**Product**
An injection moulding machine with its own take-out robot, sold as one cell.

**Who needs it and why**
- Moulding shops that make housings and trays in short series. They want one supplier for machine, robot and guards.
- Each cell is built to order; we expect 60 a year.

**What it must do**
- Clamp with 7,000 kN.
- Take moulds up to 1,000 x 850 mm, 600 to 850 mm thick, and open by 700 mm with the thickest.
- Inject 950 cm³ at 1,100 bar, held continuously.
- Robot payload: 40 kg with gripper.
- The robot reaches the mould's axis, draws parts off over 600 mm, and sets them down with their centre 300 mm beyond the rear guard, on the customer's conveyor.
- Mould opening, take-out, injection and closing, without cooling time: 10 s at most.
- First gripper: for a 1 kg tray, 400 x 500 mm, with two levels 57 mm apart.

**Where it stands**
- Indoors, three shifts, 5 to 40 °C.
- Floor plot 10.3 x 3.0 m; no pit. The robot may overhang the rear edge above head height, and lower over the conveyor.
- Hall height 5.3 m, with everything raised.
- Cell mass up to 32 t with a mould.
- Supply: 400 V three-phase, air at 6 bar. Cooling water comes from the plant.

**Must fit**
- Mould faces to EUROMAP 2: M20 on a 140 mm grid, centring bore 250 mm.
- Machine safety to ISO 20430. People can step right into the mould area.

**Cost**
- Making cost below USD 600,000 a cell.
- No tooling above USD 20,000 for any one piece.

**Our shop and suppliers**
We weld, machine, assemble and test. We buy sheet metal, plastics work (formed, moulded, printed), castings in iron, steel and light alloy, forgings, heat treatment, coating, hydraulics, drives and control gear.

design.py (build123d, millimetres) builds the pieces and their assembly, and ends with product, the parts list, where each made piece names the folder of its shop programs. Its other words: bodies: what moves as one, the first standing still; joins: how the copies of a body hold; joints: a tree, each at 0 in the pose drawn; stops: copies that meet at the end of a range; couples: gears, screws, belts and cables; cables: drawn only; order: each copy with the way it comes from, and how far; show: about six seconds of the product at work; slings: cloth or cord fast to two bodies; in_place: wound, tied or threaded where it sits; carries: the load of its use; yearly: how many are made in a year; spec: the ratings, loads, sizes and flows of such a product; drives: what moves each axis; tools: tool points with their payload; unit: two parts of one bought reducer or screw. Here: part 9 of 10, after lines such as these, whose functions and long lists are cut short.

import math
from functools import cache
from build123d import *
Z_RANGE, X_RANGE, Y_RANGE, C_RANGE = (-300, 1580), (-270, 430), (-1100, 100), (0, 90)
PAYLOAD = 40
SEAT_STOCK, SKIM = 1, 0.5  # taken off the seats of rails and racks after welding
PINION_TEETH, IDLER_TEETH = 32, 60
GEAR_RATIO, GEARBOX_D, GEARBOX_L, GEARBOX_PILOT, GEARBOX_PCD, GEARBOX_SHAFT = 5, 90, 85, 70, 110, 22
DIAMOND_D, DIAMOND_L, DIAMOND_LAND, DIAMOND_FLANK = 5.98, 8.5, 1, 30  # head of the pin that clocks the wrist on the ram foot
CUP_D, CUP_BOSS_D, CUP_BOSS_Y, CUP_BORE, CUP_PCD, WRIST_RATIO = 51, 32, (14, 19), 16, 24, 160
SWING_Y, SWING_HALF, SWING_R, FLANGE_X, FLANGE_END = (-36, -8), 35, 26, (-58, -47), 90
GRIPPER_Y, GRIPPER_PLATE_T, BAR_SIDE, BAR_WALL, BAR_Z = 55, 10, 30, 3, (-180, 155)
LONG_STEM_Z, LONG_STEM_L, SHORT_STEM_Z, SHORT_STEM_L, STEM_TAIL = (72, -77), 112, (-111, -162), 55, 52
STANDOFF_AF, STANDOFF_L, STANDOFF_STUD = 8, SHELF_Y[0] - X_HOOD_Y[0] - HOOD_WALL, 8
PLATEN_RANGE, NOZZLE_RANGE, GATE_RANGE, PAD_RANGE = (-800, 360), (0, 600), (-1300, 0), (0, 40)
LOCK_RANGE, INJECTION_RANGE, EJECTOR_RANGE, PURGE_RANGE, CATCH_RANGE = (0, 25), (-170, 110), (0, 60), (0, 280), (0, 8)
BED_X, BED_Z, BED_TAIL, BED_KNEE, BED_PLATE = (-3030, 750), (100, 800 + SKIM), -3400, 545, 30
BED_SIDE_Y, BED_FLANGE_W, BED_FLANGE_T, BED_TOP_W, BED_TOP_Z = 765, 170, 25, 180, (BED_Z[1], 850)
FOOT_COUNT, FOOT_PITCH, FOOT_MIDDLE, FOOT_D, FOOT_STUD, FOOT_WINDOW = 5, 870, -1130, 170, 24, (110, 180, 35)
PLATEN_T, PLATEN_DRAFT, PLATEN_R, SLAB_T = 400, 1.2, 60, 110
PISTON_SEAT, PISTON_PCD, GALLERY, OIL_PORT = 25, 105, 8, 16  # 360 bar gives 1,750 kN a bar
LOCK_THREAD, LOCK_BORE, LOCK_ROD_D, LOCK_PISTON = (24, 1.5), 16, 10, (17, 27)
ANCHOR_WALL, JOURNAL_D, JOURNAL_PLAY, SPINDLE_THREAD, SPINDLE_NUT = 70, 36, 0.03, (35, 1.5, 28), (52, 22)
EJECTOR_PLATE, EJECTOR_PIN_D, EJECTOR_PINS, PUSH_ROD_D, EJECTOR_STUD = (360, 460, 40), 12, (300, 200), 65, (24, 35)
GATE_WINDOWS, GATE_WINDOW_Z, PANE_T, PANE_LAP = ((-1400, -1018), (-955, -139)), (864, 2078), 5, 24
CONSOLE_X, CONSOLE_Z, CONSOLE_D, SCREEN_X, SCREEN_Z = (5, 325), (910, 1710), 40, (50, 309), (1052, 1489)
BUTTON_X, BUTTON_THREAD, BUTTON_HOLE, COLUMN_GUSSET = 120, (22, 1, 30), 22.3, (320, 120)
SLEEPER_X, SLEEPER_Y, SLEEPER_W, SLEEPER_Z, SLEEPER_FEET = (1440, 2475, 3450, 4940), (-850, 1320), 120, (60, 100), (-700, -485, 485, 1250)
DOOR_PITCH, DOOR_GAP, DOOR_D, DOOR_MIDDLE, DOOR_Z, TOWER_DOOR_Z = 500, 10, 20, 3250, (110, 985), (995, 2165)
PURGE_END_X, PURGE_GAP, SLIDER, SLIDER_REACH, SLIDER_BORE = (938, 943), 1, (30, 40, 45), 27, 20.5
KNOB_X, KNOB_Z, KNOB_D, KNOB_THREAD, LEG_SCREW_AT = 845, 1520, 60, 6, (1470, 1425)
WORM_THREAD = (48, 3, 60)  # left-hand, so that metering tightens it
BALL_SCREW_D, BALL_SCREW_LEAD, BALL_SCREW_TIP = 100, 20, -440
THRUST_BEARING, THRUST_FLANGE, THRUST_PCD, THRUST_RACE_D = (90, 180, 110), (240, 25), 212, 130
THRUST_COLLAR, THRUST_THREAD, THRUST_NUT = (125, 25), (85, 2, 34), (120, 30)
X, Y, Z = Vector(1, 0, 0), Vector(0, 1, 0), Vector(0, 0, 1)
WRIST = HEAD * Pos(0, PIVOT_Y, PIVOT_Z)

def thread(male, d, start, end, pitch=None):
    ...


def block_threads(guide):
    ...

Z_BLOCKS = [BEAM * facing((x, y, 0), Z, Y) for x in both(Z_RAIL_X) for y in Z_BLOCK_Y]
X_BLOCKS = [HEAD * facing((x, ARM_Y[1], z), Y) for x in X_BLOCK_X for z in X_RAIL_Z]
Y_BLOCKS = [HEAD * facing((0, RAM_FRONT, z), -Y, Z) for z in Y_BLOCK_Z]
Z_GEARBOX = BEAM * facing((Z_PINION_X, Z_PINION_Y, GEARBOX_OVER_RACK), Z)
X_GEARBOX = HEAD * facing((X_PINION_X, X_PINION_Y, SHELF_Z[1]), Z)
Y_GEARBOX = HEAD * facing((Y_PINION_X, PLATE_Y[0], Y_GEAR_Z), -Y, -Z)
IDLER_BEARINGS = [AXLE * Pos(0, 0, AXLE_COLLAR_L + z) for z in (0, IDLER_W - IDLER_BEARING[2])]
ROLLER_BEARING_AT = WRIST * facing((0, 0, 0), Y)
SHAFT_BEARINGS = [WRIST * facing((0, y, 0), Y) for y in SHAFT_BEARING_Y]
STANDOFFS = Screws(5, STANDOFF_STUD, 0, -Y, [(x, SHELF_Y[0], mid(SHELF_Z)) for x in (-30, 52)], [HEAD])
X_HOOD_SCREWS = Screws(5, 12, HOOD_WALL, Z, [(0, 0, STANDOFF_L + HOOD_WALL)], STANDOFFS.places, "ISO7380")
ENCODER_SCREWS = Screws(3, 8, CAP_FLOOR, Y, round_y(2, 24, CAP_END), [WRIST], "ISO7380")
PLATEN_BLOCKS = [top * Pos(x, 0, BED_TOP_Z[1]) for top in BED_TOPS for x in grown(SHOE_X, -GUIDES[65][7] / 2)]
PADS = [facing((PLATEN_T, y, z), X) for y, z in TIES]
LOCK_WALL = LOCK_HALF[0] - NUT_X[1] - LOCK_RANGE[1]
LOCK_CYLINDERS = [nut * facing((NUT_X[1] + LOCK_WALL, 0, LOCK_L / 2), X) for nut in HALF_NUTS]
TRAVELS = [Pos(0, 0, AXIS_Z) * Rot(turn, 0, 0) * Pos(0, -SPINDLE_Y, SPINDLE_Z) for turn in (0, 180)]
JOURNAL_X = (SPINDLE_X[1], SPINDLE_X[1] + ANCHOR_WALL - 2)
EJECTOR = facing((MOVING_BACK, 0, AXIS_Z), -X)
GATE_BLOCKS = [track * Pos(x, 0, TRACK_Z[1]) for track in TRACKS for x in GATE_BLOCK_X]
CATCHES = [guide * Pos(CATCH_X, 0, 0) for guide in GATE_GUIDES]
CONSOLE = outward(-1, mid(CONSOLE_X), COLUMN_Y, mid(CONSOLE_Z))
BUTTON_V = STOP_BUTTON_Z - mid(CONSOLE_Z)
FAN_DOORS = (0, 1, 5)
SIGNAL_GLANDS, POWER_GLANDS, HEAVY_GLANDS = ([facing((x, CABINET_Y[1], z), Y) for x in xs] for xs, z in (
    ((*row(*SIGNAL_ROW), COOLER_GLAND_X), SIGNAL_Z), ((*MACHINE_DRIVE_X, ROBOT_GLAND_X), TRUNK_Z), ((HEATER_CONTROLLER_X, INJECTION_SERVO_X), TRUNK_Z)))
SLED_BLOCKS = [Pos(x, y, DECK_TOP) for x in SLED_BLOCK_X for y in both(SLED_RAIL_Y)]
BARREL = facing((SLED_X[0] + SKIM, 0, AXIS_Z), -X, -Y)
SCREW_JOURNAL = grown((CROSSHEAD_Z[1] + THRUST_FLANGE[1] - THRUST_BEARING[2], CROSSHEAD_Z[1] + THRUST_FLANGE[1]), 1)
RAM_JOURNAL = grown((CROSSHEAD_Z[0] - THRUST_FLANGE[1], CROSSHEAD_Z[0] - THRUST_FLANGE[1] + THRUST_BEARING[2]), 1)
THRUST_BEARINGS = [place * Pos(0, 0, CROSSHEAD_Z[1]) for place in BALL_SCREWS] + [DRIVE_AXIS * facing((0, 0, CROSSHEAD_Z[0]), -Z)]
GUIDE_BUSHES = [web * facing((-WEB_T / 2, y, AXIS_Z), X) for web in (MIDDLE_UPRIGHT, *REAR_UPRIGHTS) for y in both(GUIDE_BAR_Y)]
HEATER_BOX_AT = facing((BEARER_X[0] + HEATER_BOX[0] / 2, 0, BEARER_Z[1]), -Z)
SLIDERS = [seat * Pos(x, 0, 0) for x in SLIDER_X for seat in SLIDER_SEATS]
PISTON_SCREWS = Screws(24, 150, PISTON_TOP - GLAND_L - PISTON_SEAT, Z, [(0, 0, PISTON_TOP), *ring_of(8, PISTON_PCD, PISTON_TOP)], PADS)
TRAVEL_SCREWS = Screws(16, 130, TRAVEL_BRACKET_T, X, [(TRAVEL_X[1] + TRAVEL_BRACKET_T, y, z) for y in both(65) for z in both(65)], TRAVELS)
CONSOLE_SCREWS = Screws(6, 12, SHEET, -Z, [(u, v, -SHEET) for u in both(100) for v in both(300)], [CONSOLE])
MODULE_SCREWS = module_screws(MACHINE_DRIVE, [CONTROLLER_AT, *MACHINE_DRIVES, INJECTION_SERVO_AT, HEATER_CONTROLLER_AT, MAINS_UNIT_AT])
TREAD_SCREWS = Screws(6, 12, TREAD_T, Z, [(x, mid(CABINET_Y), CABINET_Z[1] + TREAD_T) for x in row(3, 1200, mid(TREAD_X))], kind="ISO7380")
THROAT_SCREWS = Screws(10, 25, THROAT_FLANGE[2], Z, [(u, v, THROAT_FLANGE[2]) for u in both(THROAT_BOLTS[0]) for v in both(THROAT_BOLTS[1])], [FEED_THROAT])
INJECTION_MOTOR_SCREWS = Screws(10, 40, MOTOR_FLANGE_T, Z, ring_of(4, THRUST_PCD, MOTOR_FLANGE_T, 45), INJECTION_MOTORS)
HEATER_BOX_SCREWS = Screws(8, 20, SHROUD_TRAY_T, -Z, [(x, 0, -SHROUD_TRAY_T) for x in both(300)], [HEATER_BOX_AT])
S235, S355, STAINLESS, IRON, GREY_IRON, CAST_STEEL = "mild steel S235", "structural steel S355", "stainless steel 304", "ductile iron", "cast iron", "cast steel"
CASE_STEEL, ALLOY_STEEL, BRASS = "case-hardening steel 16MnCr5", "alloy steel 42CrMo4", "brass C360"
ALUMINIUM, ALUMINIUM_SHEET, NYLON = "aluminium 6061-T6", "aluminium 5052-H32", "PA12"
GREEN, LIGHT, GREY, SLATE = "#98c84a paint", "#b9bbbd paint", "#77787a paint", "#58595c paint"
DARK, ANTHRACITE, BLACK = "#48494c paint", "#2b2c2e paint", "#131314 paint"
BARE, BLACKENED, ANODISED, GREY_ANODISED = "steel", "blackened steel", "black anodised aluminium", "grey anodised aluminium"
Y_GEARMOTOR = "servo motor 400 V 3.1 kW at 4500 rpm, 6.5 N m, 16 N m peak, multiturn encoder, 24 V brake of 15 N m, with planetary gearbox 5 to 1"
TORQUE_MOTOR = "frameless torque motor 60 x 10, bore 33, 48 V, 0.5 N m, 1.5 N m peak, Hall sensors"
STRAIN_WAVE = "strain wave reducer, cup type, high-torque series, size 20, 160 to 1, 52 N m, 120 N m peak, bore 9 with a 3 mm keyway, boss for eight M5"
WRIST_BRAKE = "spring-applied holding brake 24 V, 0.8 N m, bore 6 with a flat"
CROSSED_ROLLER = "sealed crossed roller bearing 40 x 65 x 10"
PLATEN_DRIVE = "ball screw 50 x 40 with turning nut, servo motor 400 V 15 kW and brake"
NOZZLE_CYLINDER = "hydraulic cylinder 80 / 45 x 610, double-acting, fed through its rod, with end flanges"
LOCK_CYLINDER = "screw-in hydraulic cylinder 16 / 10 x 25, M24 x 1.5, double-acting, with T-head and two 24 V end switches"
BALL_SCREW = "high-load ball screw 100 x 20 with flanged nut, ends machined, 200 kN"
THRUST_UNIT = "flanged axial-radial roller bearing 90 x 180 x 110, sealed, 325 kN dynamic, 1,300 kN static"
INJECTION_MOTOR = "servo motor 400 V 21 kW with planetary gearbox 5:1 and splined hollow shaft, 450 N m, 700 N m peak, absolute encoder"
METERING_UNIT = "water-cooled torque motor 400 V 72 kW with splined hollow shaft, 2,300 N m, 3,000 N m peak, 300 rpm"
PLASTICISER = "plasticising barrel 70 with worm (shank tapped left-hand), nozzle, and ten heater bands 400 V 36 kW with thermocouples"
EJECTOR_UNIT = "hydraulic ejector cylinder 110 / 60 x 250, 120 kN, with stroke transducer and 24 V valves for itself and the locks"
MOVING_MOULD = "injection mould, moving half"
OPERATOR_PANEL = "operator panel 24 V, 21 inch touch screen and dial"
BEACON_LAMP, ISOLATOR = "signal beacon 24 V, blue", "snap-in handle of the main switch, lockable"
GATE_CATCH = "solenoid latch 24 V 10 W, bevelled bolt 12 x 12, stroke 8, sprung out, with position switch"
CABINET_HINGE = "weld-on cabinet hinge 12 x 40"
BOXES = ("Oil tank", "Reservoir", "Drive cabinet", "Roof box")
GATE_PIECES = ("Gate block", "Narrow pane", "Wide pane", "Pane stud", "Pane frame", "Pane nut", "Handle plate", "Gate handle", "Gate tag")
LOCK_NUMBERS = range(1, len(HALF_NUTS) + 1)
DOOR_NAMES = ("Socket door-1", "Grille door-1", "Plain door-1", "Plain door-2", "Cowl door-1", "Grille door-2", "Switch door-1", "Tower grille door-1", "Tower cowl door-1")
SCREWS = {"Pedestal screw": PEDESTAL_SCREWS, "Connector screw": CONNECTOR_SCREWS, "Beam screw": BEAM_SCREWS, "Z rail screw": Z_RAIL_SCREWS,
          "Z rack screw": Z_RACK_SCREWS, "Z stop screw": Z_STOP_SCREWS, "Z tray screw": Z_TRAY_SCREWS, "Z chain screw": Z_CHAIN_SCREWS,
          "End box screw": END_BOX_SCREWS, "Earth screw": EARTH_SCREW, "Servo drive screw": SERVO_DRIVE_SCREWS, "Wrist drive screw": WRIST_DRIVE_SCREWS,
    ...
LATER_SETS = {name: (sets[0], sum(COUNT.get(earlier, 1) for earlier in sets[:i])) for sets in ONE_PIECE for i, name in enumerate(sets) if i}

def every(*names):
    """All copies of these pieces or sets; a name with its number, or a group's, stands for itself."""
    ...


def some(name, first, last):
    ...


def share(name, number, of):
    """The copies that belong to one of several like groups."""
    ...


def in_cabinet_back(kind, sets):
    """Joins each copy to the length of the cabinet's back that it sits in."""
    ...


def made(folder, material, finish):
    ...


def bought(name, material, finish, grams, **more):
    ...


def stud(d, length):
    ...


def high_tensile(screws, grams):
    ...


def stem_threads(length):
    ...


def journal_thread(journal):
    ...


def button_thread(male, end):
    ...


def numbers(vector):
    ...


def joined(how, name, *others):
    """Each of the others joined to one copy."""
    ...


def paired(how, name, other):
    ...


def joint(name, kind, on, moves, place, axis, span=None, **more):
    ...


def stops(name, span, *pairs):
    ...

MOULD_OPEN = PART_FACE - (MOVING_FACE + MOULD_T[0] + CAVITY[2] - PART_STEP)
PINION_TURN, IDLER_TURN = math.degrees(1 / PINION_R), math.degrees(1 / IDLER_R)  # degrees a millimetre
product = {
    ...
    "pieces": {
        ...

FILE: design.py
        "Pinion": made("pinion", CASE_STEEL, BARE),
        "Pinion key": bought("parallel key DIN 6885 A 6 x 6 x 28", "steel C45", "steel", 8),
        "Set screw": {"bought": "ISO4026 M5x6"},
        "Z bracket": made("z_bracket", S235, DARK),
        "Z port liner": bought("self-adhesive edge trim, cut to 333", "PVC", "black plastic", 3.5),
        "Arm foot": made("arm_foot", S355, GREEN),
        "Arm back": made("arm_back", S355, GREEN),
        "Arm web": made("arm_web", S355, GREEN),
        "Arm top": made("arm_top", S355, GREEN),
        "Arm stop": made("arm_stop", S355, GREEN),
        "Arm tip": made("arm_tip", S355, GREEN),
        "X rail": bought("profile rail size 25, 960 long", "bearing steel 100Cr6", "steel", 3080),
        "X rack": bought("hardened gear rack module 2, 24 x 24 x 817", "steel C45", "blackened steel", 3300),
        "Buffer": bought("polyurethane buffer 25 x 20 with stud M6", "TPU", "black rubber", 16, threads=stud(6, 10)),
        "X tray": made("x_tray", S235, GREEN),
        "X chain": bought("energy chain 54 x 40, radius 110, end brackets with strain-relief combs", "PA6", "black plastic", 800, flexible=True),
        "Z hood": made("z_hood", "ABS", DARK),
        "Z hood back": made("z_hood_back", "ABS", DARK),
        "Z trim": made("z_trim", NYLON, GREEN),
        "Runner block": bought("ball runner block size 25, sealed", "bearing steel 100Cr6", "steel", 510, threads=block_threads(25)),
        "X carriage": made("x_carriage", ALUMINIUM, ANODISED),
        "Shelf": made("shelf", ALUMINIUM, ANODISED),
        "Lug": made("lug", S355, BLACKENED),
        "Y gearbox": bought(Y_GEARMOTOR, "steel C45", ANTHRACITE, 2100),
        "Y gearbox output": bought(Y_GEARMOTOR, "steel C45", "steel", 1300),
        "Y motor": bought(Y_GEARMOTOR, "aluminium A380", ANTHRACITE, 5600),
        "Y rotor": bought(Y_GEARMOTOR, "steel C45", "steel", 2000),
        "Idler axle": made("idler_axle", ALLOY_STEEL, BARE),
        "Idler": made("idler", CASE_STEEL, BARE),
        "Idler bearing inner": {"bought": "BEARING 6204"},
        "Idler bearing outer": {"bought": "BEARING 6204"},
        "Circlip": bought("shaft circlip DIN 471 20 x 1.2, groove 19 x 1.3", "spring steel", "blackened steel", 1.3),
        "Y bracket": made("y_bracket", S235, DARK),
        "Y chain": bought("energy chain 102 x 40, radius 130, end brackets with strain-relief combs", "PA6", "black plastic", 1500, flexible=True),
        "X hood": made("x_hood", "ABS", DARK),
        "X trim": made("x_trim", NYLON, GREEN),
        "Hood standoff": bought("hexagon standoff M5 x 20, male and female", "free-cutting steel 11SMnPb30", "zinc steel", 8,
                                threads=[*stud(5, STANDOFF_STUD), *X_HOOD_SCREWS.threads(STANDOFFS.places[0], 12, 1)]),
        "Ram tube": made("ram_tube", S355, DARK),
        "Rack ledge": made("rack_ledge", S355, DARK),
        "Ram foot": made("ram_foot", S355, DARK),
        "Ram head": made("ram_head", ALUMINIUM, GREY_ANODISED),
        "Ram stop": made("ram_stop", ALUMINIUM, GREY_ANODISED),
        "Ram cap": made("ram_cap", NYLON, GREY),
        "Y rail": bought("profile rail size 25, 1620 long", "bearing steel 100Cr6", "steel", 5200),
        "Y rack": bought("hardened gear rack module 2, 24 x 24 x 1257", "steel C45", "blackened steel", 5060),
        "Valve base": made("valve_base", ALUMINIUM_SHEET, DARK),
        "Chain port liner": bought("self-adhesive edge trim, cut to 311", "PVC", "black plastic", 3.5),
        "Ram port liner": bought("self-adhesive edge trim, cut to 79", "PVC", "black plastic", 1),
        "Valve terminal": bought("valve terminal 24 V 8 W with two vacuum generators and vacuum switches", "aluminium A380", LIGHT, 850),
        "Bus module": bought("fieldbus module 24 V, eight inputs and outputs, CAN port", "PA6", "black plastic", 220),
        "Valve cover": made("valve_cover", ALUMINIUM_SHEET, DARK),
        "Valve trim": made("valve_trim", NYLON, GREEN),
        "Wrist body": made("wrist_body", ALUMINIUM, GREY_ANODISED),
        "Wrist dowel": {"bought": "ISO2338 6x16"},
        "Wrist diamond pin": bought(f"hardened locating pin 6 x 16 with diamond head {DIAMOND_D}, lands {DIAMOND_LAND} wide", "bearing steel 100Cr6", "steel", 3),
        "Roller bearing outer": bought(CROSSED_ROLLER, "bearing steel 100Cr6", "steel", 85),
        "Roller bearing inner": bought(CROSSED_ROLLER, "bearing steel 100Cr6", "steel", 65),
        "Bearing ring": made("bearing_ring", ALUMINIUM, GREY_ANODISED),
        "Circular spline": bought(STRAIN_WAVE, "alloy steel 42CrMo4", "steel", 130),
        "Flexspline": bought(STRAIN_WAVE, "alloy steel 42CrMo4", "steel", 56),
        "Wave generator": bought(STRAIN_WAVE, "alloy steel 42CrMo4", "steel", 84),
        "Wave key": bought("parallel key DIN 6885 A 3 x 3 x 8", "steel C45", "steel", 0.5),
        "Motor case": made("motor_case", ALUMINIUM, GREY_ANODISED),
        "Stator": bought(TORQUE_MOTOR, "electrical steel M270-35A", "copper", 150),
        "Magnet rotor": bought(TORQUE_MOTOR, "steel C45", "steel", 45),
        "Rotor shaft": made("rotor_shaft", ALLOY_STEEL, BARE),
        "Shaft bearing inner": {"bought": "BEARING 6801"},
        "Shaft bearing outer": {"bought": "BEARING 6801"},
        "End shield": made("end_shield", ALLOY_STEEL, BARE),
        "Lead bush": bought("insulating bush 3.2 x 5 x 10", "PA6", "black plastic", 0.13),
        "Brake body": bought(WRIST_BRAKE, "steel C45", "steel", 190),
        "Brake disc": bought(WRIST_BRAKE, "steel C45", "steel", 20),
        "Encoder magnet": {"bought": "MAGNET 6x3"},
        "Encoder": bought("magnetic absolute multiturn encoder module, 5 V", "PA6", "black plastic", 12, threads=ENCODER_SCREWS.threads(WRIST, 6)),
        "End cap": made("end_cap", ALUMINIUM, GREY_ANODISED),
        "Sensor box": made("sensor_box", ALUMINIUM, GREY_ANODISED),
        "Sensor board": made("sensor_board", "FR4", "green plastic"),
        "Sensor lid": made("sensor_lid", ALUMINIUM, GREY_ANODISED),
        "Gland": {"bought": "GLAND M12"},
        "Motor gland": {"bought": "GLAND M16"},
        "Output hub": made("output_hub", ALLOY_STEEL, BARE),
        "Swing": made("swing", ALUMINIUM, GREY_ANODISED),
        "Tool flange": made("tool_flange", ALUMINIUM, GREY_ANODISED),
        "Gripper plate": made("gripper_plate", ALUMINIUM, GREY_ANODISED),
        "Gripper bar": made("gripper_bar", "aluminium 6063-T6", GREY_ANODISED),
        "Bar plug": bought("ribbed tube plug 30 x 30", "LDPE", "black plastic", 4),
        "Long stem": bought("sprung suction cup holder M12x1, 112 long, three hose ports", "brass C360", "nickel", 120, threads=stem_threads(LONG_STEM_L)),
        "Short stem": bought("sprung suction cup holder M12x1, 55 long, three hose ports", "brass C360", "nickel", 80, threads=stem_threads(SHORT_STEM_L)),
        "Stem nut": {"bought": "ISO4035 M12x1"},
        "Suction cup": bought("suction cup 25 with nipple M5", "silicone", "grey rubber", 6, threads=stud(5, 5)),
        "Bed side": made("bed_side", S235, BLACK),
        "Bed flange": made("bed_flange", S235, BLACK),
        "Bed top": made("bed_top", S235, BLACK),
        "Bed rib": made("bed_rib", S235, BLACK),
        "Bed cross plate": made("bed_cross_plate", S235, BLACK),
        "Bed end": made("bed_end", S235, BLACK),
        "Guard outrigger": made("guard_outrigger", S235, BLACK),
        "Outrigger plug": bought("ribbed tube plug 60 x 60", "LDPE", "black plastic", 14),
        "Short outrigger": made("short_outrigger", S235, BLACK),
        "Column gusset": made("column_gusset", S235, BLACK),
        "Gate track": made("gate_track", S235, BLACK),
        "Guard floor": made("guard_floor", S235, BLACK),
        "Well floor": made("well_floor", S235, BLACK),
        "Floor mat": bought("pressure-sensitive safety mat 3400 x 346, 24 V, four-wire (ISO 13856-1)", "TPU", "black rubber", 16500),
        "Well mat": bought("pressure-sensitive safety mat 1550 x 1200, 24 V, four-wire (ISO 13856-1)", "TPU", "black rubber", 26000),
        "Platen tray": made("platen_tray", S235, BLACK),
        "Platen chain": bought("energy chain 110 x 44, radius 350, end brackets with strain-relief combs", "PA6", "black plastic", 3000, flexible=True),
        "Tail floor": made("tail_floor", S235, BLACK),
        "Bed foot": bought("machine mount 170 with levelling spindle M24 x 150", "cast iron", ANTHRACITE, 6500, threads=[thread(True, FOOT_STUD, (0, 0, BED_Z[0] - BED_FLANGE_T), (0, 0, 190))]),
        "Foot nut": {"bought": "ISO4032 M24"},
        "Platen rail": bought("profile rail size 65, 1935 long, holes at 150", "bearing steel 100Cr6", "steel", 40000),
        "Heavy block": bought("ball runner block size 65, 200 long, holes 76 x 70, sealed", "bearing steel 100Cr6", "steel", 9500, threads=block_threads(65)),
        "Platen stop": made("platen_stop", S235, BLACK),
        "Fixed platen": made("fixed_platen", CAST_STEEL, ANTHRACITE),
        "Tie bar bush": bought("bronze plain bush 150 x 160 x 100 with graphite plugs", "phosphor bronze", "bronze", 2150),
        "Spindle anchor": made("spindle_anchor", S235, ANTHRACITE),
        "Travel spindle": bought(PLATEN_DRIVE, "bearing steel 100Cr6", "steel", 30000,
                                 threads=[thread(True, SPINDLE_THREAD[0], (JOURNAL_X[1], 0, 0), (JOURNAL_X[1] + SPINDLE_THREAD[2], 0, 0), SPINDLE_THREAD[1])]),
        "Spindle key": bought("parallel key DIN 6885 A 10 x 8 x 56", "steel C45", "steel", 34),
        "Spindle nut": bought("precision lock nut M35 x 1.5 with three locking pins", ALLOY_STEEL, BLACKENED, 180,
                              threads=[thread(False, SPINDLE_THREAD[0], (0, 0, 0), (0, 0, SPINDLE_NUT[1]), SPINDLE_THREAD[1])]),
        "Pad cylinder": made("pad_cylinder", ALLOY_STEEL, "nickel"),
        "Pad gland": made("pad_gland", "cast iron", BARE),
        "Outer seal": bought("O-ring 279 x 7, polyurethane 93 Shore A", "TPU", "black rubber", 41),
        "Inner seal": bought("O-ring 147.3 x 7, polyurethane 93 Shore A", "TPU", "black rubber", 22),
        "Piston seal": bought("piston seal 290, PTFE-bronze slide ring on an NBR energiser, 400 bar", "rubber NBR", "black rubber", 70),
        "Rod seal": bought("rod seal 150, PTFE-bronze slide ring on an NBR energiser, 400 bar", "rubber NBR", "black rubber", 38),
        "Pad pin": bought("hardened dowel pin ISO 8734 20 x 80", "bearing steel 100Cr6", "steel", 197),
        "Cover seal": {"bought": "ORING 300x4"},
        "Guide strip": bought("piston guide tape 9.7 x 1.5, bronze-filled, cut to 900", "PTFE", "#6a4a2a plastic", 40, flexible=True),
        "Oil elbow": bought("hydraulic elbow, M16 x 1.5 taper, 400 bar", "steel C45", "zinc steel", 120, threads=[thread(True, OIL_PORT, (0, 0, 0), (0, 0, -20), 1.5)]),
        "Pad cover": made("pad_cover", IRON, DARK),
        "Pad sensor": bought("magnetostrictive stroke transducer 24 V, 0.01 mm, with probe 10 x 150, plug, sealed flange and M20 stud", "aluminium A380", ANTHRACITE, 2400, threads=stud(20, 20)),
        "Pad magnet": bought("position ring for a 10 mm transducer probe, on a flanged stand-off tube 44 x 140", STAINLESS, "stainless steel", 560),
        "Sensor hub": bought("safety fieldbus module 24 V, IP67, twelve keyed ports and a bus port", "PA6", "black plastic", 650),
        "Tie bar": made("tie_bar", ALLOY_STEEL, "chrome"),
        "Piston": made("piston", ALLOY_STEEL, BARE),
        "Piston screw": high_tensile(PISTON_SCREWS, 690),
        "Fixed mould half": bought("injection mould, fixed half", "tool steel O1", ANTHRACITE, 590000, prop=True),
        "Moving platen": made("moving_platen", CAST_STEEL, ANTHRACITE),
        "Shoe gusset": made("shoe_gusset", S235, ANTHRACITE),
        "Platen shoe": made("platen_shoe", S235, ANTHRACITE),
        "Chain arm": made("chain_arm", S235, ANTHRACITE),
        "Travel drive": bought(PLATEN_DRIVE, "steel C45", DARK, 120000, threads=TRAVEL_SCREWS.threads(TRAVELS[0], 30, 4)),
        "Tie bar lock": made("tie_bar_lock", S355, ANTHRACITE),
        "Half nut": made("half_nut", ALLOY_STEEL, BARE),
        "Lock cylinder": bought(LOCK_CYLINDER, "steel C45", BLACKENED, 340, threads=[thread(True, LOCK_THREAD[0], (0, 0, 0), (0, 0, 1 - LOCK_WALL), LOCK_THREAD[1])]),
        "Lock rod": bought(LOCK_CYLINDER, "steel C45", "chrome", 45),
        "Lock cover": made("lock_cover", GREY_IRON, ANTHRACITE),
        "Ejector": bought(EJECTOR_UNIT, "steel C45", ANTHRACITE, 395000),
        "Ejector rod": bought(EJECTOR_UNIT, "steel C45", "chrome", 27000, threads=[thread(False, EJECTOR_STUD[0], (0, 0, -PLATEN_T), (0, 0, EJECTOR_STUD[1] + 6 - PLATEN_T))]),
        "Moving mould half": bought(MOVING_MOULD, "tool steel O1", ANTHRACITE, 1226000, prop=True),
        "Ejector plate": bought(MOVING_MOULD, "tool steel O1", BARE, 54000, threads=stud(*EJECTOR_STUD)),
        "Guard panel": made("guard_panel", S235, GREEN),
        "End guard": made("end_guard", S235, GREEN),
        "Seam nut": {"bought": "ISO4032 M8"},
        "Gate rail": bought("profile rail size 25, 2624 long", "bearing steel 100Cr6", "steel", 8400),

        "Gate stop": made("stop_block", S355, BLACKENED),
        "Gate block": bought("ball runner block size 25, sealed", "bearing steel 100Cr6", "steel", 510, threads=block_threads(25)),
        "Gate": made("gate", S235, SLATE),
        "Rear gate": made("rear_gate", S235, SLATE),
        "Narrow pane": made("narrow_pane", "PC", "clear"),
        "Wide pane": made("wide_pane", "PC", "clear"),
        "Gate handle": made("gate_handle", S235, GREY),
        "Handle plate": made("handle_plate", S235, GREY),
        "Pane frame": made("pane_frame", S235, SLATE),
        "Pane stud": bought("weld stud M5 x 10 on a spacer collar 14 x 5 with a rim of 2 mm EPDM", "mild steel S235", SLATE, 4.6, threads=[thread(True, 5, (0, 0, PANE_T), (0, 0, PANE_T + 10))]),
        "Pane nut": {"bought": "ISO4032 M5"},
        "Gate tag": bought("coded transponder disc 20 x 2 for a safety switch, adhesive", "PA6", "black plastic", 1),
        "Column": made("column", S235, GREY),
        "Column recess": made("column_recess", S235, GREY),
        "Rear column": made("rear_column", S235, GREY),
        "Column fascia": made("column_fascia", S235, GREY),
        "Status lamp": bought("snap-in LED status lamp 24 V 2 W, 90 across, for a 22.5 hole", "PC", "#a8c8ff plastic", 70),
        "Return panel": made("return_panel", S235, GREY),
        "Rear return panel": made("rear_return_panel", S235, GREY),
        "Column stay": made("column_stay", S235, ANTHRACITE),
        "Gate guide": made("gate_guide", S235, SLATE),
        "Guard tie": made("guard_tie", S235, SLATE),
        "Gate catch": bought(GATE_CATCH, "steel C45", BLACKENED, 300),
        "Catch bolt": bought(GATE_CATCH, "steel C45", BARE, 75),
        "Gate switch": bought("transponder-coded safety switch M12x1, 24 V, two channels, 6 mm range", "brass C360", "nickel", 35, threads=[thread(True, 12, (0, 0, 0), (0, 0, -14), 1)]),
        "Console": bought(OPERATOR_PANEL, "aluminium A380", ANTHRACITE, 9000, threads=[
            *CONSOLE_SCREWS.threads(CONSOLE, 14), *[thread(False, BUTTON_THREAD[0], (u, BUTTON_V, CONSOLE_D), (u, BUTTON_V, CONSOLE_D - 32), BUTTON_THREAD[1]) for u in (0, -BUTTON_X)]]),
        "Screen": bought(OPERATOR_PANEL, "glass", "#eef2f2 plastic", 1100),
        "Stop button": bought("emergency stop button, M22 body, two channels", "PA6", "#d8401e plastic", 55, threads=button_thread(True, -BUTTON_THREAD[2])),
        "Reset button": bought("acknowledgement push button 24 V, M22 body, lit", "PA6", "#58595c plastic", 30, threads=button_thread(True, -BUTTON_THREAD[2])),
        "Button nut": bought("mounting nut M22 x 1", "brass C360", "nickel", 10, threads=button_thread(False, 5)),
        "Beacon base": bought(BEACON_LAMP, "PC", "#a8601e plastic", 160, threads=stud(12, 10)),
        "Beacon lens": bought(BEACON_LAMP, "PC", "#24409a plastic", 130),
        "Beacon nut": {"bought": "ISO4035 M12"},
        "Sleeper": made("sleeper", S235, BLACK),
        "Bed link": made("bed_link", S235, BLACK),
        "Sleeper foot": bought("machine mount 170 with levelling spindle M24 x 56", "cast iron", ANTHRACITE, 6000, threads=[thread(True, FOOT_STUD, (0, 0, SLEEPER_Z[0]), (0, 0, 96))]),
        "Frame side": made("frame_side", S235, BLACK),
        "Frame cross plate": made("frame_cross_plate", S235, BLACK),
        "Frame deck": made("frame_deck", S235, BLACK),
        "Deck liner": bought("self-adhesive edge trim 40 wide, cut to 670", "PVC", "black plastic", 40),
        "End panel": made("end_panel", S235, GREEN),
        "Oil tank inner shell": made("oil_tank_inner_shell", S235, GREEN),
        "Oil tank outer shell": made("oil_tank_outer_shell", S235, GREEN),
        "Reservoir inner shell": made("reservoir_inner_shell", S235, GREEN),
        "Reservoir outer shell": made("reservoir_outer_shell", S235, GREEN),
        "Balance pipe": made("balance_pipe", S235, GREEN),
        "Oil cooler": bought("tank-top air-blast oil cooler 0.2 kW/K with gasket, bypass valve, down pipe and fan 230 V 150 W", "aluminium A380", ANTHRACITE, 22000),
        "Drive cabinet inner shell": made("drive_cabinet_inner_shell", S235, GREEN),
        "Drive cabinet outer shell": made("drive_cabinet_outer_shell", S235, GREEN),
        "Roof box inner shell": made("roof_box_inner_shell", S235, GREEN),
        "Roof box outer shell": made("roof_box_outer_shell", S235, GREEN),
        "Step box": made("step_box", S235, GREEN),
        "Step lug": made("step_lug", S235, GREEN),
        "Power unit": bought("tank-top hydraulic unit 400 V 15 kW, 360 bar, with filler breather, 24 V valves, relief and monitored shut-off", "steel C45", DARK, 170000),
        "Reservoir lid": bought("tank cleaning cover 350 with gasket, filler breather and dipstick", "aluminium A380", LIGHT, 2400),
        "Drain plug": bought("drain plug M16 x 1.5 with captive seal", "steel C45", "zinc steel", 45, threads=[thread(True, OIL_PORT, (0, 0, 0), (0, 0, -10), 1.5)]),
        "Service cover": made("service_cover", S235, GREEN),
        "Rear grille": bought("snap-in filter grille 250 x 250, for 3 mm sheet", "ABS", "#454648 plastic", 420),
        "Machine controller": bought("machine and safety controller with its own 400 V to 24 V 20 A supply and EUROMAP 67 port", "aluminium 5052-H32", LIGHT, 4500),
        "Machine drive": bought("servo drive 400 V, 32 A, 77 A peak, with fan, STO, braking resistor and brake output", "aluminium A380", LIGHT, 9000),
        "Injection servo": bought("five-axis servo drive 400 V, 160 A in all, with fan and STO", "aluminium A380", LIGHT, 24000),
        "Heater controller": bought("ten-zone temperature controller 400 V 63 A, with solid-state relays and an over-temperature cut-out behind them", "aluminium A380", LIGHT, 14000),
        "Signal gland": bought("snap-in cable gland for a 16 mm hole, with strain relief, clamps 5 to 10", "PA6", "black plastic", 8),
        "Power gland": bought("snap-in cable gland for a 25 mm hole, with strain relief, clamps 9 to 17", "PA6", "black plastic", 16),
        "Heavy gland": bought("snap-in cable gland for a 50 mm hole, with strain relief, clamps 24 to 32", "PA6", "black plastic", 58),
        "Conduit gland": bought("snap-in cable gland for a 63 mm hole, with strain relief, insert for four cables of 20", "PA6", "black plastic", 85),
        "Mains unit": bought("main switch 400 V 400 A with supply terminals, earth bar and ten fused ways", "PA6", LIGHT, 11000),
        "Cabinet back": made("cabinet_back", S235, GREEN),
        "Cabinet back end": made("cabinet_back_end", S235, GREEN),
        "Cabinet front": made("cabinet_front", S235, GREEN),
        "Tower back": made("tower_back", S235, GREEN),
        "Tower front": made("tower_front", S235, GREEN),
        "Socket door": made("socket_door", S235, GREEN),
        "Grille door": made("grille_door", S235, GREEN),
        "Plain door": made("plain_door", S235, GREEN),
        "Cowl door": made("cowl_door", S235, GREEN),
        "Switch door": made("switch_door", S235, GREEN),
        "Tower grille door": made("tower_grille_door", S235, GREEN),
        "Tower cowl door": made("tower_cowl_door", S235, GREEN),
        "Blank plate": made("blank_plate", S235, GREEN),
        "Small blank plate": made("small_blank_plate", S235, GREEN),
        "Door cap": bought("snap-in blanking cap 36", "PA6", "black plastic", 10),
        "Door lock": bought("shouldered door fastener M6, slotted head 22", "zinc", "black paint", 22, threads=[thread(True, 6, (0, 0, -DOOR_D), (0, 0, -DOOR_D - 8))]),
        "Door hinge": bought(CABINET_HINGE, "mild steel S235", "black paint", 55),
        "Hinge leaf": bought(CABINET_HINGE, "mild steel S235", "black paint", 21),
        "Grille": bought("snap-in filter grille 250 x 250", "ABS", "#454648 plastic", 420),
        "Cabinet fan": bought("snap-in filter fan 230 V 40 W, 230 m3/h, 250 x 250", "ABS", "#454648 plastic", 1900),
        "Cowl": bought("snap-in outlet cowl 290 x 180", "ABS", "#343537 plastic", 380),
        "Switch plate": bought(ISOLATOR, "PA6", "black plastic", 240),
        "Switch knob": bought(ISOLATOR, "PA6", "#e0602a plastic", 80),
        "End socket": bought("snap-in CEE socket 230 V 16 A with lid", "PA6", "#2c5a72 plastic", 140),
        "Socket": bought("snap-in service socket with lid", "PA6", "#2c5a72 plastic", 45),
        "Roof vent": bought("snap-in roof vent 345 x 270", "ABS", "#343537 plastic", 1900),
        "Tread plate": made("tread_plate", ALUMINIUM_SHEET, GREY_ANODISED),
        "Sled rail": bought("profile rail size 65, 3450 long, holes at 150", "bearing steel 100Cr6", "steel", 72000),
        "Purge plate": made("purge_plate", S235, DARK),
        "Purge guard half": made("purge_guard_half", S235, DARK),
        "Purge end plate": made("purge_end_plate", S235, DARK),
        "Purge door": made("purge_door", S235, DARK),
        "Door slider": made("door_slider", BRASS, "brass"),
        "Star knob": bought("star knob 60 with stud M6 x 10", "PA6", "black plastic", 45, threads=stud(KNOB_THREAD, 10)),
        "Purge guard rail": made("purge_guard_rail", STAINLESS, "stainless steel"),
        "Nozzle rod": bought(NOZZLE_CYLINDER, "steel C45", "chrome", 28000),
        "Sled": made("sled", S235, ANTHRACITE),
        "Sled foot": made("sled_foot", S235, ANTHRACITE),
        "Sled beam": made("sled_beam", S235, ANTHRACITE),
        "Cheek ledge": made("cheek_ledge", S235, ANTHRACITE),
        "Sled cheek": made("sled_cheek", S235, ANTHRACITE),
        "Front upright": made("front_upright", S235, ANTHRACITE),
        "Middle upright": made("middle_upright", S235, ANTHRACITE),
        "Rear upright": made("rear_upright", S235, ANTHRACITE),
        "Barrel bearer": made("barrel_bearer", S235, ANTHRACITE),
        "Shroud tray": made("shroud_tray", S235, ANTHRACITE),
        "Heater box": bought("terminal box 790 x 256 x 270", "mild steel S235", ANTHRACITE, 32000, threads=HEATER_BOX_SCREWS.threads(HEATER_BOX_AT, 14)),
        "Spindle tube": made("spindle_tube", STAINLESS, "stainless steel"),
        "Tube cap": made("tube_cap", STAINLESS, "stainless steel"),
        "Tube collar": made("tube_collar", STAINLESS, "stainless steel"),
        "Lubricator": bought("automatic lubricator with stud M10", "PA6", "#4a4b4e plastic", 260, threads=stud(10, 8)),
        "Barrel": bought(PLASTICISER, "alloy steel 42CrMo4", "steel", 480000, threads=THROAT_SCREWS.threads(BARREL, 18)),
        "Plasticising worm": bought(PLASTICISER, "alloy steel 42CrMo4", "steel", 52000, threads=[thread(False, WORM_THREAD[0], (0, 0, 0), (0, 0, WORM_THREAD[2] + 5), WORM_THREAD[1])]),
        "Feed throat": bought("flanged feed throat with spigot 60 and slide gate for a hopper", "cast iron", ANTHRACITE, 30000),
        "Barrel yoke": made("barrel_yoke", S235, ANTHRACITE),
        "Yoke screw": {"bought": "ISO4017 M20x70"},
        "Yoke nut": {"bought": "ISO4032 M20"},
        "Crosshead": made("crosshead", S355, GREY),
        "Guide bar": made("guide_bar", "hardened shaft steel", BARE),
        "Guide bush": bought("bronze plain bush 80 x 90 x 50 with graphite plugs", "phosphor bronze", "bronze", 700),
        "Thrust bearing outer": bought(THRUST_UNIT, "bearing steel 100Cr6", "steel", 12400, threads=INJECTION_MOTOR_SCREWS.threads(THRUST_BEARINGS[0], THRUST_FLANGE[1], 4)),
        "Thrust bearing inner": bought(THRUST_UNIT, "bearing steel 100Cr6", "steel", 7800),
        "Thrust nut": bought("precision lock nut M85 x 2 with three locking pins", ALLOY_STEEL, BLACKENED, 1300,
                             threads=[thread(False, THRUST_THREAD[0], (0, 0, 0), (0, 0, THRUST_NUT[1]), THRUST_THREAD[1])]),
        "Injection spindle": bought(BALL_SCREW, "bearing steel 100Cr6", "steel", 56000, threads=[journal_thread(SCREW_JOURNAL)]),
        "Ball nut": bought(BALL_SCREW, "bearing steel 100Cr6", "steel", 20500),
        "Injection motor": bought(INJECTION_MOTOR, "steel C45", BLACK, 98000),
        "Injection motor output": bought(INJECTION_MOTOR, ALLOY_STEEL, "steel", 5800),
        "Metering motor": bought(METERING_UNIT, "cast iron", DARK, 400000),
        "Metering rotor": bought(METERING_UNIT, ALLOY_STEEL, "steel", 5800),
        "Injection ram": made("injection_ram", ALLOY_STEEL, BARE) | {"threads": [
            journal_thread(RAM_JOURNAL), thread(True, WORM_THREAD[0], (0, 0, SKIM), (0, 0, SKIM - WORM_THREAD[2]), WORM_THREAD[1])]},
        "Metering shaft": bought("splined shaft ISO 14 8 x 52 x 60, cut to 1,410", ALLOY_STEEL, "steel", 27000),
        "Barrel shroud": made("barrel_shroud", STAINLESS, "stainless steel"),
        "Shroud saddle": made("shroud_saddle", S235, ANTHRACITE),
        "Hanger": made("hanger", S235, ANTHRACITE),
        "Eye bolt": bought("lifting eye bolt DIN 580 M16", "steel C45", BLACKENED, 280, threads=stud(16, 27)),
        "Shroud lid": made("shroud_lid", STAINLESS, "stainless steel"),
        "Shroud front": made("shroud_front", STAINLESS, "stainless steel"),
        "Nose shroud": made("nose_shroud", STAINLESS, "stainless steel"),
        "Nozzle cylinder": bought(NOZZLE_CYLINDER, "steel C45", DARK, 27000),
        "Injection cover": made("injection_cover", S235, GREEN),
        "Sight pane": made("sight_pane", "acrylic", "#26282e plastic"),
        "Tail cover": made("tail_cover", S235, GREEN),
        **{name: {"bought": screws.name} | ({"finish": GREEN} if name in ("Cover screw", "Service screw") else {}) for name, screws in SCREWS.items() if name not in LATER_SETS},
        **{name: high_tensile(SCREWS[name], grams) for name, grams in (("Cup screw", 3.9), ("Swing screw", 3.4), ("Pad screw", 450))},
    },
    "bodies": {
        "frame": every("Pedestal base"),
        "Z carriage": every("Stop block-3", "Stop block-4", "Z block", "Z carriage", "Z block screw", "Z striker screw", "Gearbox-1", "Servo motor-1",
            "Z gearbox screw", "Z bracket", "Z bracket screw", "Z bracket nut", "Z port liner", "Z chain end screw", "Arm foot", "Arm back", "Arm web", "Arm top",
            "Arm stop", "Arm tip", "Arm dowel", "Arm screw", "Arm tip screw", "X rail", "X rail screw", "X rack", "X rack screw", "Buffer-1", "Buffer-2", "X tray",
            "X tray screw", "X tray nut", "X chain", "X chain screw", "Z hood", "Z hood back", "Z trim", "Z hood screw"),
        "X carriage": every("Gearbox-2", "Servo motor-2", "Runner block", "X carriage", "X block screw", "Y block screw", "Shelf", "Shelf screw", "X gearbox screw",
            "X chain end screw", "Lug", "Lug screw", "Y gearbox", "Y motor", "Y gearbox screw", "Idler axle", "Axle screw", "Idler bearing inner", "Circlip",
            "Y bracket", "Y bracket screw", "Y bracket nut", "Y chain", "Y chain screw", "X hood", "X trim", "Hood standoff", "X hood screw", "Apron screw"),
        "Z pinion": every("Gearbox output-1", "Pinion-1", "Pinion key-1", "Set screw-1"),
        "X pinion": every("Gearbox output-2", "Pinion-2", "Pinion key-2", "Set screw-2"),
        "Z rotor": every("Servo rotor-1"),
        "X rotor": every("Servo rotor-2"),
        "Y pinion": every("Pinion-3", "Pinion key-3", "Set screw-3", "Y gearbox output"),
        "ram": every("Buffer-3", "Buffer-4", "Ram tube", "Rack ledge", "Ram foot", "Ram head", "Ram stop", "Ram cap", "Ram head screw", "Ram stop screw", "Y rail",
            "Y rail screw", "Y rack", "Y rack screw", "Valve base", "Valve base screw", "Valve base nut", "Chain port liner", "Ram port liner", "Valve terminal",
            "Valve screw", "Bus module", "Bus module screw", "Y chain end screw", "Valve cover", "Valve trim", "Valve cover screw", "Wrist body", "Wrist dowel",
            "Wrist diamond pin", "Wrist screw", "Roller bearing outer", "Bearing ring", "Ring screw", "Circular spline", "Spline screw", "Motor case", "Case screw", "Stator",
            "Shaft bearing outer", "End shield", "Lead bush", "Brake body", "Brake screw", "Encoder", "Encoder screw", "End cap", "Cap screw", "Sensor box",
            "Sensor box screw", "Sensor board", "Board screw", "Sensor lid", "Lid screw", "Gland", "Motor gland"),
        "Y rotor": every("Y rotor"),
        "idler": every("Idler", "Idler bearing outer"),
        "swing": every("Roller bearing inner", "Flexspline", "Output hub", "Cup screw", "Swing", "Swing screw", "Tool flange", "Flange screw", "Flange dowel", "Tool dowel",
            "Gripper plate", "Tool screw", "Gripper bar", "Bar plug", "Bar screw", "Long stem", "Short stem", "Stem nut", "Suction cup"),
        "C rotor": every("Wave generator", "Wave key", "Magnet rotor", "Rotor shaft", "Shaft bearing inner", "Brake disc", "Encoder magnet"),
        "moving platen": every("Heavy block-1", "Heavy block-2", "Heavy block-3", "Heavy block-4", *share("Mould screw", 1, 2), "Sensor hub-2", "Moving hub screw",
            "Chain arm", "Chain arm screw", "Moving platen", "Platen shoe", "Shoe gusset", "Shoe screw", "Arch screw", "Travel drive",
            "Travel screw", "Tie bar lock", "Lock cylinder", "Lock cover", "Lock screw", "Ejector", "Ejector screw", "Moving mould half"),
        **{f"half nut {i}": [f"Half nut-{i}", f"Lock rod-{i}"] for i in LOCK_NUMBERS},
        "ejector": every("Ejector rod", "Ejector plate"),
        "purge door": every("Purge door", "Door slider", "Slider screw", "Star knob", "Purge tag"),
        **{f"catch {i}": [f"Catch bolt-{i}"] for i in (1, 2)},
        "injection unit": every("Heavy block-5", "Heavy block-6", "Heavy block-7", "Heavy block-8", "Heavy block-9", "Heavy block-10", "Sled", "Sled foot",
            "Sled cheek", "Sled screw", "Front upright", "Middle upright", "Rear upright", "Sled beam", "Sled beam screw", "Barrel bearer", "Shroud tray", "Heater box",
            "Heater box screw", "Spindle tube", "Tube cap", "Lubricator", "Barrel", "Feed throat", "Barrel screw", "Ball nut", "Ball nut screw", "Guide bush",
            "Barrel shroud", "Shroud screw", "Nozzle cylinder", "Cylinder screw", "Injection cover", "Sight pane", "Cover screw", "Tail cover", "Tail screw",
            "Barrel yoke", "Yoke screw", "Yoke nut", "Leg screw", "Tube collar", "Throat screw", "Harness liner", "Shroud lid", "Shroud lid screw", "Shroud front",
            "Nose shroud", "Shroud front screw", "Cheek ledge", "Shroud saddle", "Hanger", "Eye bolt", "Tube screw"),
        "crosshead": every("Crosshead", "Guide bar", "Thrust bearing outer", "Thrust screw", "Injection motor", "Injection motor screw", "Metering motor", "Injection screw"),
        **{f"spindle {i}": [f"{name}-{i}" for name in ("Injection spindle", "Thrust bearing inner", "Thrust nut", "Injection motor output")] for i in range(1, 5)},
        "worm": every("Plasticising worm", "Injection ram", "Thrust bearing inner-5", "Thrust nut-5", "Metering shaft", "Metering rotor"),
        **{f"tie bar {i}": [f"Piston seal-{i}", f"Inner seal-{i}", f"Guide strip-{i}", f"Tie bar-{i}", f"Piston-{i}", *share("Piston screw", i, 4),
                            f"Pad magnet-{i}", *share("Magnet screw", i, 4)] for i in range(1, 5)},
        "gate": every("Gate", "Gate screw", "Handle screw", *[copy for name in GATE_PIECES for copy in share(name, 1, 2)]),
        "rear gate": every("Rear gate", "Rear gate screw", "Rear handle screw", *[copy for name in GATE_PIECES for copy in share(name, 2, 2)]),
    },
    # Every screw of the robot goes in with medium threadlocker. The wave generator on its key and the brake disc on its flat are set with retaining compound.
    "joins": [
        *joined("weld", "Pedestal base", "Pedestal side", "Pedestal port side"), *joined("weld", "Pedestal top", "Pedestal side", "Pedestal port side"),
        *joined("weld", "Pedestal side", "Pedestal front", "Pedestal rear"), *joined("weld", "Pedestal port side", "Pedestal front", "Pedestal rear"),
        *joined("weld", "Beam channel", "Beam top", "Beam foot", "Beam end"), *joined("press", "Pedestal top", "Beam dowel", "Diamond pin"),
        *joined("weld", "End box", "End box post", "End box rib"), *joined("snap", "End box", "Filter fan"), *joined("press", "Swing", "Flange dowel"),
        *joined("weld", "Arm back", "Arm web", "Arm top", "Arm foot", "Arm stop"), *joined("weld", "Arm web", "Arm top", "Arm foot"), *joined("press", "Z carriage", "Arm dowel"),
        *joined("weld", "Ram tube", "Rack ledge", "Ram foot"), *joined("glue", "Ram tube", "Ram cap"), *joined("press", "Gripper bar", "Bar plug"),
        *joined("press", "Pinion-1", "Gearbox output-1"), *joined("press", "Pinion-2", "Gearbox output-2"), *joined("press", "Pinion-3", "Y gearbox output"),
        *joined("press", "Idler", "Idler bearing outer"), *joined("snap", "Idler axle", "Circlip"),
        *joined("glue", "Z hood", "Z hood back", "Z trim"), *joined("glue", "X hood", "X trim"), *joined("glue", "End hood", "End trim"),
        *joined("glue", "Valve cover", "Valve trim"),
        *joined("press", "Wrist body", "Wrist dowel", "Wrist diamond pin"),  # the lands stand square to the line between the two pins
        *joined("press", "Tool flange", "Tool dowel"), *joined("glue", "Motor case", "Stator"), *joined("glue", "End shield", "Lead bush"),
        *joined("glue", "Rotor shaft", "Magnet rotor", "Encoder magnet", "Wave generator", "Brake disc"), *joined("press", "Rotor shaft", "Shaft bearing inner"),
        *joined("press", "Z tray", "Z tray nut"), *joined("press", "Z bracket", "Z bracket nut"), *joined("press", "X tray", "X tray nut"), *joined("press", "Y bracket", "Y bracket nut"),
        *joined("press", "Valve base", "Valve base nut"), *joined("press", "End box", "End box nut", "Air unit nut"), *joined("glue", "End box", "Beam port liner", "End port liner"),
        *joined("glue", "Z bracket", "Z port liner"), *joined("glue", "Valve base", "Chain port liner"), *joined("glue", "Ram tube", "Ram port liner"),
        *joined("weld", "Bed side-1", "Bed flange-1", "Bed top-1", "Bed cross plate", "Bed end", *some("Bed rib", 1, 4), *some("Guard outrigger", 1, 4), *some("Short outrigger", 1, 3)),
        *joined("weld", "Bed side-2", "Bed flange-2", "Bed top-2", "Bed cross plate", "Bed end", *some("Bed rib", 5, 8), *some("Guard outrigger", 5, 8), *some("Short outrigger", 4, 6)),
        *[join for name in ("Gate track", "Guard floor") for i in (1, 2) for join in joined("weld", f"{name}-{i}", *share("Guard outrigger", i, 2), share("Short outrigger", i, 2)[0])],
        *paired("weld", "Guard floor", "Gate track"), *paired("glue", "Floor mat", "Guard floor"), *joined("glue", "Well floor", "Well mat"),
        *joined("weld", "Well floor", "Bed cross plate-2", "Bed cross plate-3", "Bed top"), *joined("weld", "Platen tray", "Bed cross plate"),
        *joined("press", "Platen tray", "Platen tray nut"), *joined("weld", "Platen shoe-2", "Chain arm"),
        *[[gusset, other, "weld"] for gusset, i in zip(every("Column gusset"), (2, 3, 5, 6)) for other in (f"Short outrigger-{i}", f"Bed side-{1 + i // 4}")],
        *joined("press", "Fixed platen", "Tie bar bush"), *paired("weld", "Shoe gusset", "Platen shoe"),
        *paired("press", "Pad pin", "Pad gland"), *paired("press", "Pad gland", "Pad cylinder"),
        *joined("weld", "Gate guide-1", *some("Guard tie", 1, 2)), *joined("weld", "Gate guide-2", *some("Guard tie", 3, 4)),
        *[join for i, gate in enumerate(("Gate", "Rear gate"), 1) for how, name in (("weld", "Pane stud"), ("glue", "Gate tag")) for join in joined(how, gate, *share(name, i, 2))],
        *joined("snap", "Column fascia", "Status lamp"),
        *paired("weld", "Gate handle", "Handle plate"), *joined("weld", "Column", "Column recess", "Column fascia", "Return panel"), *joined("weld", "Rear column", "Rear return panel"),
        *joined("glue", "Console", "Screen"),
        *[join for side in every("Frame side") for join in joined("weld", side, "Sleeper", "Frame cross plate", "Frame deck")], *joined("weld", "Sleeper-1", "Bed link"),
        *[[f"{box} inner shell-1", f"{box} outer shell-1", "weld"] for box in BOXES], *joined("weld", "Oil tank inner shell", "Bed link", "Step lug"),
        *joined("snap", "Drive cabinet outer shell", "Rear grille-1"), *joined("snap", "Roof box outer shell", "Rear grille-2"), *joined("snap", "Socket door", "Door cap"),
        *joined("weld", "Switch door", "Small blank plate"), *joined("weld", "Balance pipe", "Oil tank outer shell", "Reservoir outer shell"),
        *in_cabinet_back("snap", {"Signal gland": SIGNAL_GLANDS, "Power gland": POWER_GLANDS, "Heavy gland": HEAVY_GLANDS}),
        *joined("snap", "Cabinet back end", "Conduit gland-1"),
        *joined("glue", "Frame deck", "Deck liner"), *joined("glue", "Shroud tray", "Harness liner"),
        *joined("weld", "Reservoir inner shell", "Sleeper", "Drive cabinet inner shell"), *joined("weld", "Drive cabinet inner shell", "Roof box inner shell"),
        *joined("weld", "Cabinet back", "Cabinet front", "Cabinet back end"), *joined("weld", "Cabinet back end", "Cabinet front", "Tower back"), *joined("weld", "Tower back", "Tower front"),
        *[[leaf, DOOR_NAMES[i // 2], "weld"] for i, leaf in enumerate(every("Hinge leaf"))],  # the doors are screwed shut and have no joints
        *joined("press", "Cabinet front", *some("Door nut", 1, 14)), *joined("press", "Tower front", *some("Door nut", 15, 18)),
        *in_cabinet_back("press", {"Tread nut": TREAD_SCREWS.places, "Module nut": MODULE_SCREWS.places}),
        *joined("snap", "Cabinet front", "End socket"), *[[plug, tube, "press"] for plug, tube in zip(every("Outrigger plug"), every("Guard outrigger", "Short outrigger"))],
        *joined("weld", "Cabinet front", *some("Door hinge", 1, 14)), *joined("weld", "Tower front", *some("Door hinge", 15, 18)),
        *[[fitting, DOOR_NAMES[door], "snap"] for fitting, door in zip(every("Cabinet fan", "Grille", "Cowl", "Socket", "Switch plate"), (*2 * FAN_DOORS, 7, 7, 4, 4, 8, 8, 0, 6, 6, 6))],
        *[[plate, DOOR_NAMES[door], "weld"] for plate, door in zip(every("Blank plate"), (4, 8, 8))], *joined("snap", "Tower back", "Roof vent"),
        *[join for plate in ("Purge plate", "Purge end plate") for join in joined("weld", plate, "Purge guard half", "Purge guard rail")],
        *joined("glue", "Door slider-1", "Purge tag"), *joined("weld", "Shroud front", "Nose shroud"),
        *joined("weld", "Sled", "Sled cheek", "Front upright", "Sled beam"), *joined("weld", "Front upright", "Barrel bearer", "Tube collar", "Sled beam"),
        *[join for cheek in every("Sled cheek") for join in joined("weld", cheek, "Front upright", "Middle upright", "Rear upright", "Sled foot-2")], *paired("weld", "Cheek ledge", "Sled cheek"),
        *[join for i, web in enumerate(every("Middle upright", "Rear upright"), 1) for join in joined("press", web, *share("Guide bush", i, 3))], *joined("press", "Crosshead", "Guide bar"),
        *joined("weld", "Shroud tray", *some("Shroud saddle", 1, 4)), *joined("weld", "Shroud saddle-5", "Barrel bearer"), *joined("weld", "Barrel bearer-1", "Hanger"),
        *joined("weld", "Sled foot-1", "Barrel bearer"), *joined("weld", "Shroud tray", "Barrel bearer", "Barrel yoke"), *paired("weld", "Tube cap", "Spindle tube"), *paired("glue", "Sight pane", "Injection cover"),
    ],
    "joints": [
        joint("Z", "slide", "frame", "Z carriage", Z_BLOCKS[0], Y, Z_RANGE),
        joint("X", "slide", "Z carriage", "X carriage", X_BLOCKS[0], X, X_RANGE),
        joint("Y", "slide", "X carriage", "ram", Y_BLOCKS[0], Z, Y_RANGE, after={"platen": MOULD_OPEN}),
        joint("C", "hinge", "ram", "swing", ROLLER_BEARING_AT, -Y, C_RANGE),
        joint("Z pinion", "hinge", "Z carriage", "Z pinion", Z_GEARBOX, Z), joint("Z rotor", "hinge", "Z carriage", "Z rotor", Z_GEARBOX * Pos(0, 0, GEARBOX_L), Z),
        joint("X pinion", "hinge", "X carriage", "X pinion", X_GEARBOX, Z), joint("X rotor", "hinge", "X carriage", "X rotor", X_GEARBOX * Pos(0, 0, GEARBOX_L), Z),
        joint("idler", "hinge", "X carriage", "idler", IDLER_BEARINGS[0], Y),
        joint("Y pinion", "hinge", "X carriage", "Y pinion", Y_GEARBOX, Y), joint("Y rotor", "hinge", "X carriage", "Y rotor", Y_GEARBOX * Pos(0, 0, GEARBOX_L), Y),
        joint("C rotor", "hinge", "ram", "C rotor", SHAFT_BEARINGS[0], -Y),
        joint("platen", "slide", "frame", "moving platen", PLATEN_BLOCKS[0], X, PLATEN_RANGE),
        joint("nozzle", "slide", "frame", "injection unit", SLED_BLOCKS[2], X, NOZZLE_RANGE),
        *[joint(f"catch {i}", "slide", "frame", f"catch {i}", place, Z, CATCH_RANGE) for i, place in enumerate(CATCHES, 1)],
        *[joint(name, "slide", "frame", name, GATE_BLOCKS[2 * i - 2], X, GATE_RANGE, holds_by="hand", after={f"catch {i}": CATCH_RANGE[1]}) for i, name in enumerate(("gate", "rear gate"), 1)],
        joint("purge door", "slide", "frame", "purge door", SLIDERS[1] * Pos(0, 0, SLIDER_REACH), X, PURGE_RANGE, holds_by="hand"),
        joint("ejector", "slide", "moving platen", "ejector", EJECTOR, X, EJECTOR_RANGE),
        joint("injection", "slide", "injection unit", "crosshead", GUIDE_BUSHES[0], X, INJECTION_RANGE), joint("worm", "hinge", "crosshead", "worm", THRUST_BEARINGS[4], X),
        *[joint(f"spindle {i}", "hinge", "crosshead", f"spindle {i}", place, X) for i, place in enumerate(THRUST_BEARINGS[:4], 1)],
        *[joint(f"lock {i}", "slide", "moving platen", f"half nut {i}", place, -Plane(place).z_dir, LOCK_RANGE) for i, place in enumerate(LOCK_CYLINDERS, 1)],
        # oil moves the pads both ways: it sets the grooves to the nuts, clamps at 360 bar, and breaks the mould open with 660 kN at 25 bar
        *[joint(f"pad {i}", "slide", "frame", f"tie bar {i}", pad, X, PAD_RANGE) for i, pad in enumerate(PADS, 1)],
    ],

    "stops": [
        *stops("Z", Z_RANGE, ("Stop block-3", "Z buffer-1"), ("Stop block-4", "Z buffer-2")),
        *stops("X", X_RANGE, ("X carriage-1", "Buffer-1"), ("X carriage-1", "Buffer-2")),
        *stops("Y", Y_RANGE, ("Buffer-3", "Lug-1"), ("Buffer-4", "Lug-1")),
        *stops("platen", PLATEN_RANGE, ("Platen shoe-1", "Platen stop-1"), ("Moving mould half-1", "Fixed mould half-1")),
        *stops("nozzle", NOZZLE_RANGE, ("Barrel-1", "Fixed mould half-1"), ("Nozzle cylinder-1", "Nozzle rod-1")),
        *stops("injection", INJECTION_RANGE, ("Thrust bearing outer-5", "Front upright-1"), ("Crosshead-1", "Middle upright-1")),
        *stops("ejector", EJECTOR_RANGE, ("Ejector rod-1", "Ejector-1"), ("Ejector plate-1", "Moving mould half-1")),
        *stops("purge door", PURGE_RANGE, ("Purge door-1", "Purge plate-1"), ("Door slider-2", "Purge end plate-1")),
        *[stop for i in (1, 2) for stop in stops(f"catch {i}", CATCH_RANGE, *2 * [(f"Catch bolt-{i}", f"Gate catch-{i}")])],
        *[stop for i in LOCK_NUMBERS for stop in stops(f"lock {i}", LOCK_RANGE, *2 * [(f"Lock rod-{i}", f"Lock cylinder-{i}")])],
        *stops("gate", GATE_RANGE, ("Gate block-1", "Gate stop-1"), ("Gate block-2", "Gate stop-2")),
        *stops("rear gate", GATE_RANGE, ("Gate block-3", "Gate stop-3"), ("Gate block-4", "Gate stop-4")),
        *[stop for i in range(1, 5) for stop in stops(f"pad {i}", PAD_RANGE, (f"Piston-{i}", f"Pad gland-{i}"), (f"Piston-{i}", f"Pad cover-{i}"))],
    ],
    "couples": [
        {"follows": "Z pinion", "drive": "Z", "ratio": PINION_TURN, "between": ["Pinion-1", "Z rack-1"]},
        {"follows": "Z rotor", "drive": "Z pinion", "ratio": GEAR_RATIO, "between": ["Servo rotor-1", "Gearbox output-1"], "unit": True},
        {"follows": "X pinion", "drive": "X", "ratio": PINION_TURN, "between": ["Pinion-2", "X rack-1"]},
        {"follows": "X rotor", "drive": "X pinion", "ratio": GEAR_RATIO, "between": ["Servo rotor-2", "Gearbox output-2"], "unit": True},
        {"follows": "idler", "drive": "Y", "ratio": IDLER_TURN, "between": ["Idler-1", "Y rack-1"]},
        {"follows": "Y pinion", "drive": "idler", "ratio": -IDLER_TEETH / PINION_TEETH, "between": ["Pinion-3", "Idler-1"]},
        {"follows": "Y rotor", "drive": "Y pinion", "ratio": GEAR_RATIO, "between": ["Y rotor-1", "Y gearbox output-1"], "unit": True},
        {"follows": "C rotor", "drive": "C", "ratio": -WRIST_RATIO, "between": ["Wave generator-1", "Flexspline-1"], "unit": True},
        *[{"follows": f"spindle {i}", "drive": "injection", "ratio": 360 / BALL_SCREW_LEAD, "between": [f"Injection spindle-{i}", f"Ball nut-{i}"], "unit": True} for i in range(1, 5)],
    ],
    "drives": [
        {"joint": "Z", "by": ["Servo motor-1", "Servo rotor-1"], "rated": 530, "peak": 1600, "speed": 3000, "brake": True},
        {"joint": "X", "by": ["Servo motor-2", "Servo rotor-2"], "rated": 530, "peak": 1600, "speed": 2500, "brake": True},
        {"joint": "Y", "by": ["Y motor-1", "Y rotor-1"], "rated": 930, "peak": 2300, "speed": 3000, "brake": True},
        # the wrist's rating carries the whole payload to 130 from its pivot, or 23 kg at the long cups; 40 kg there ask 89 N m, and its brake holds 128
        {"joint": "C", "by": ["Stator-1", "Magnet rotor-1"], "rated": 52, "peak": 120, "speed": 115, "brake": True},
        # one each of the platen drives, nozzle cylinders and injection motors is named, with the force of all
        {"joint": "platen", "by": ["Travel spindle-1", "Travel drive-1"], "rated": 25000, "peak": 60000, "speed": 800, "brake": True},
        {"joint": "nozzle", "by": ["Nozzle rod-1", "Nozzle cylinder-1"], "rated": 110000, "peak": 110000, "speed": 100, "brake": False},
        {"joint": "injection", "by": ["Injection motor-1", "Injection motor output-1"], "rated": 500000, "peak": 770000, "speed": 150, "brake": False},
        {"joint": "worm", "by": ["Metering motor-1", "Metering rotor-1"], "rated": 2300, "peak": 3000, "speed": 1800, "brake": False},
        {"joint": "ejector", "by": ["Ejector-1", "Ejector rod-1"], "rated": 120000, "peak": 120000, "speed": 100, "brake": False},
        *[{"joint": f"catch {i}", "by": [f"Gate catch-{i}", f"Catch bolt-{i}"], "rated": 10, "peak": 10, "speed": 100, "brake": False} for i in (1, 2)],
        *[{"joint": f"lock {i}", "by": [f"Lock cylinder-{i}", f"Lock rod-{i}"], "rated": 1900, "peak": 1900, "speed": 100, "brake": False} for i in LOCK_NUMBERS],
        *[{"joint": f"pad {i}", "by": [f"Pad cylinder-{i}", f"Piston-{i}"], "rated": 1750000, "peak": 1750000, "speed": 5, "brake": False} for i in range(1, 5)],
    ],
    "tools": [{"on": "Tool flange-1", "at": numbers((WRIST * Pos(FLANGE_X[0], GRIPPER_Y, 0)).position), "payload_kg": PAYLOAD}],
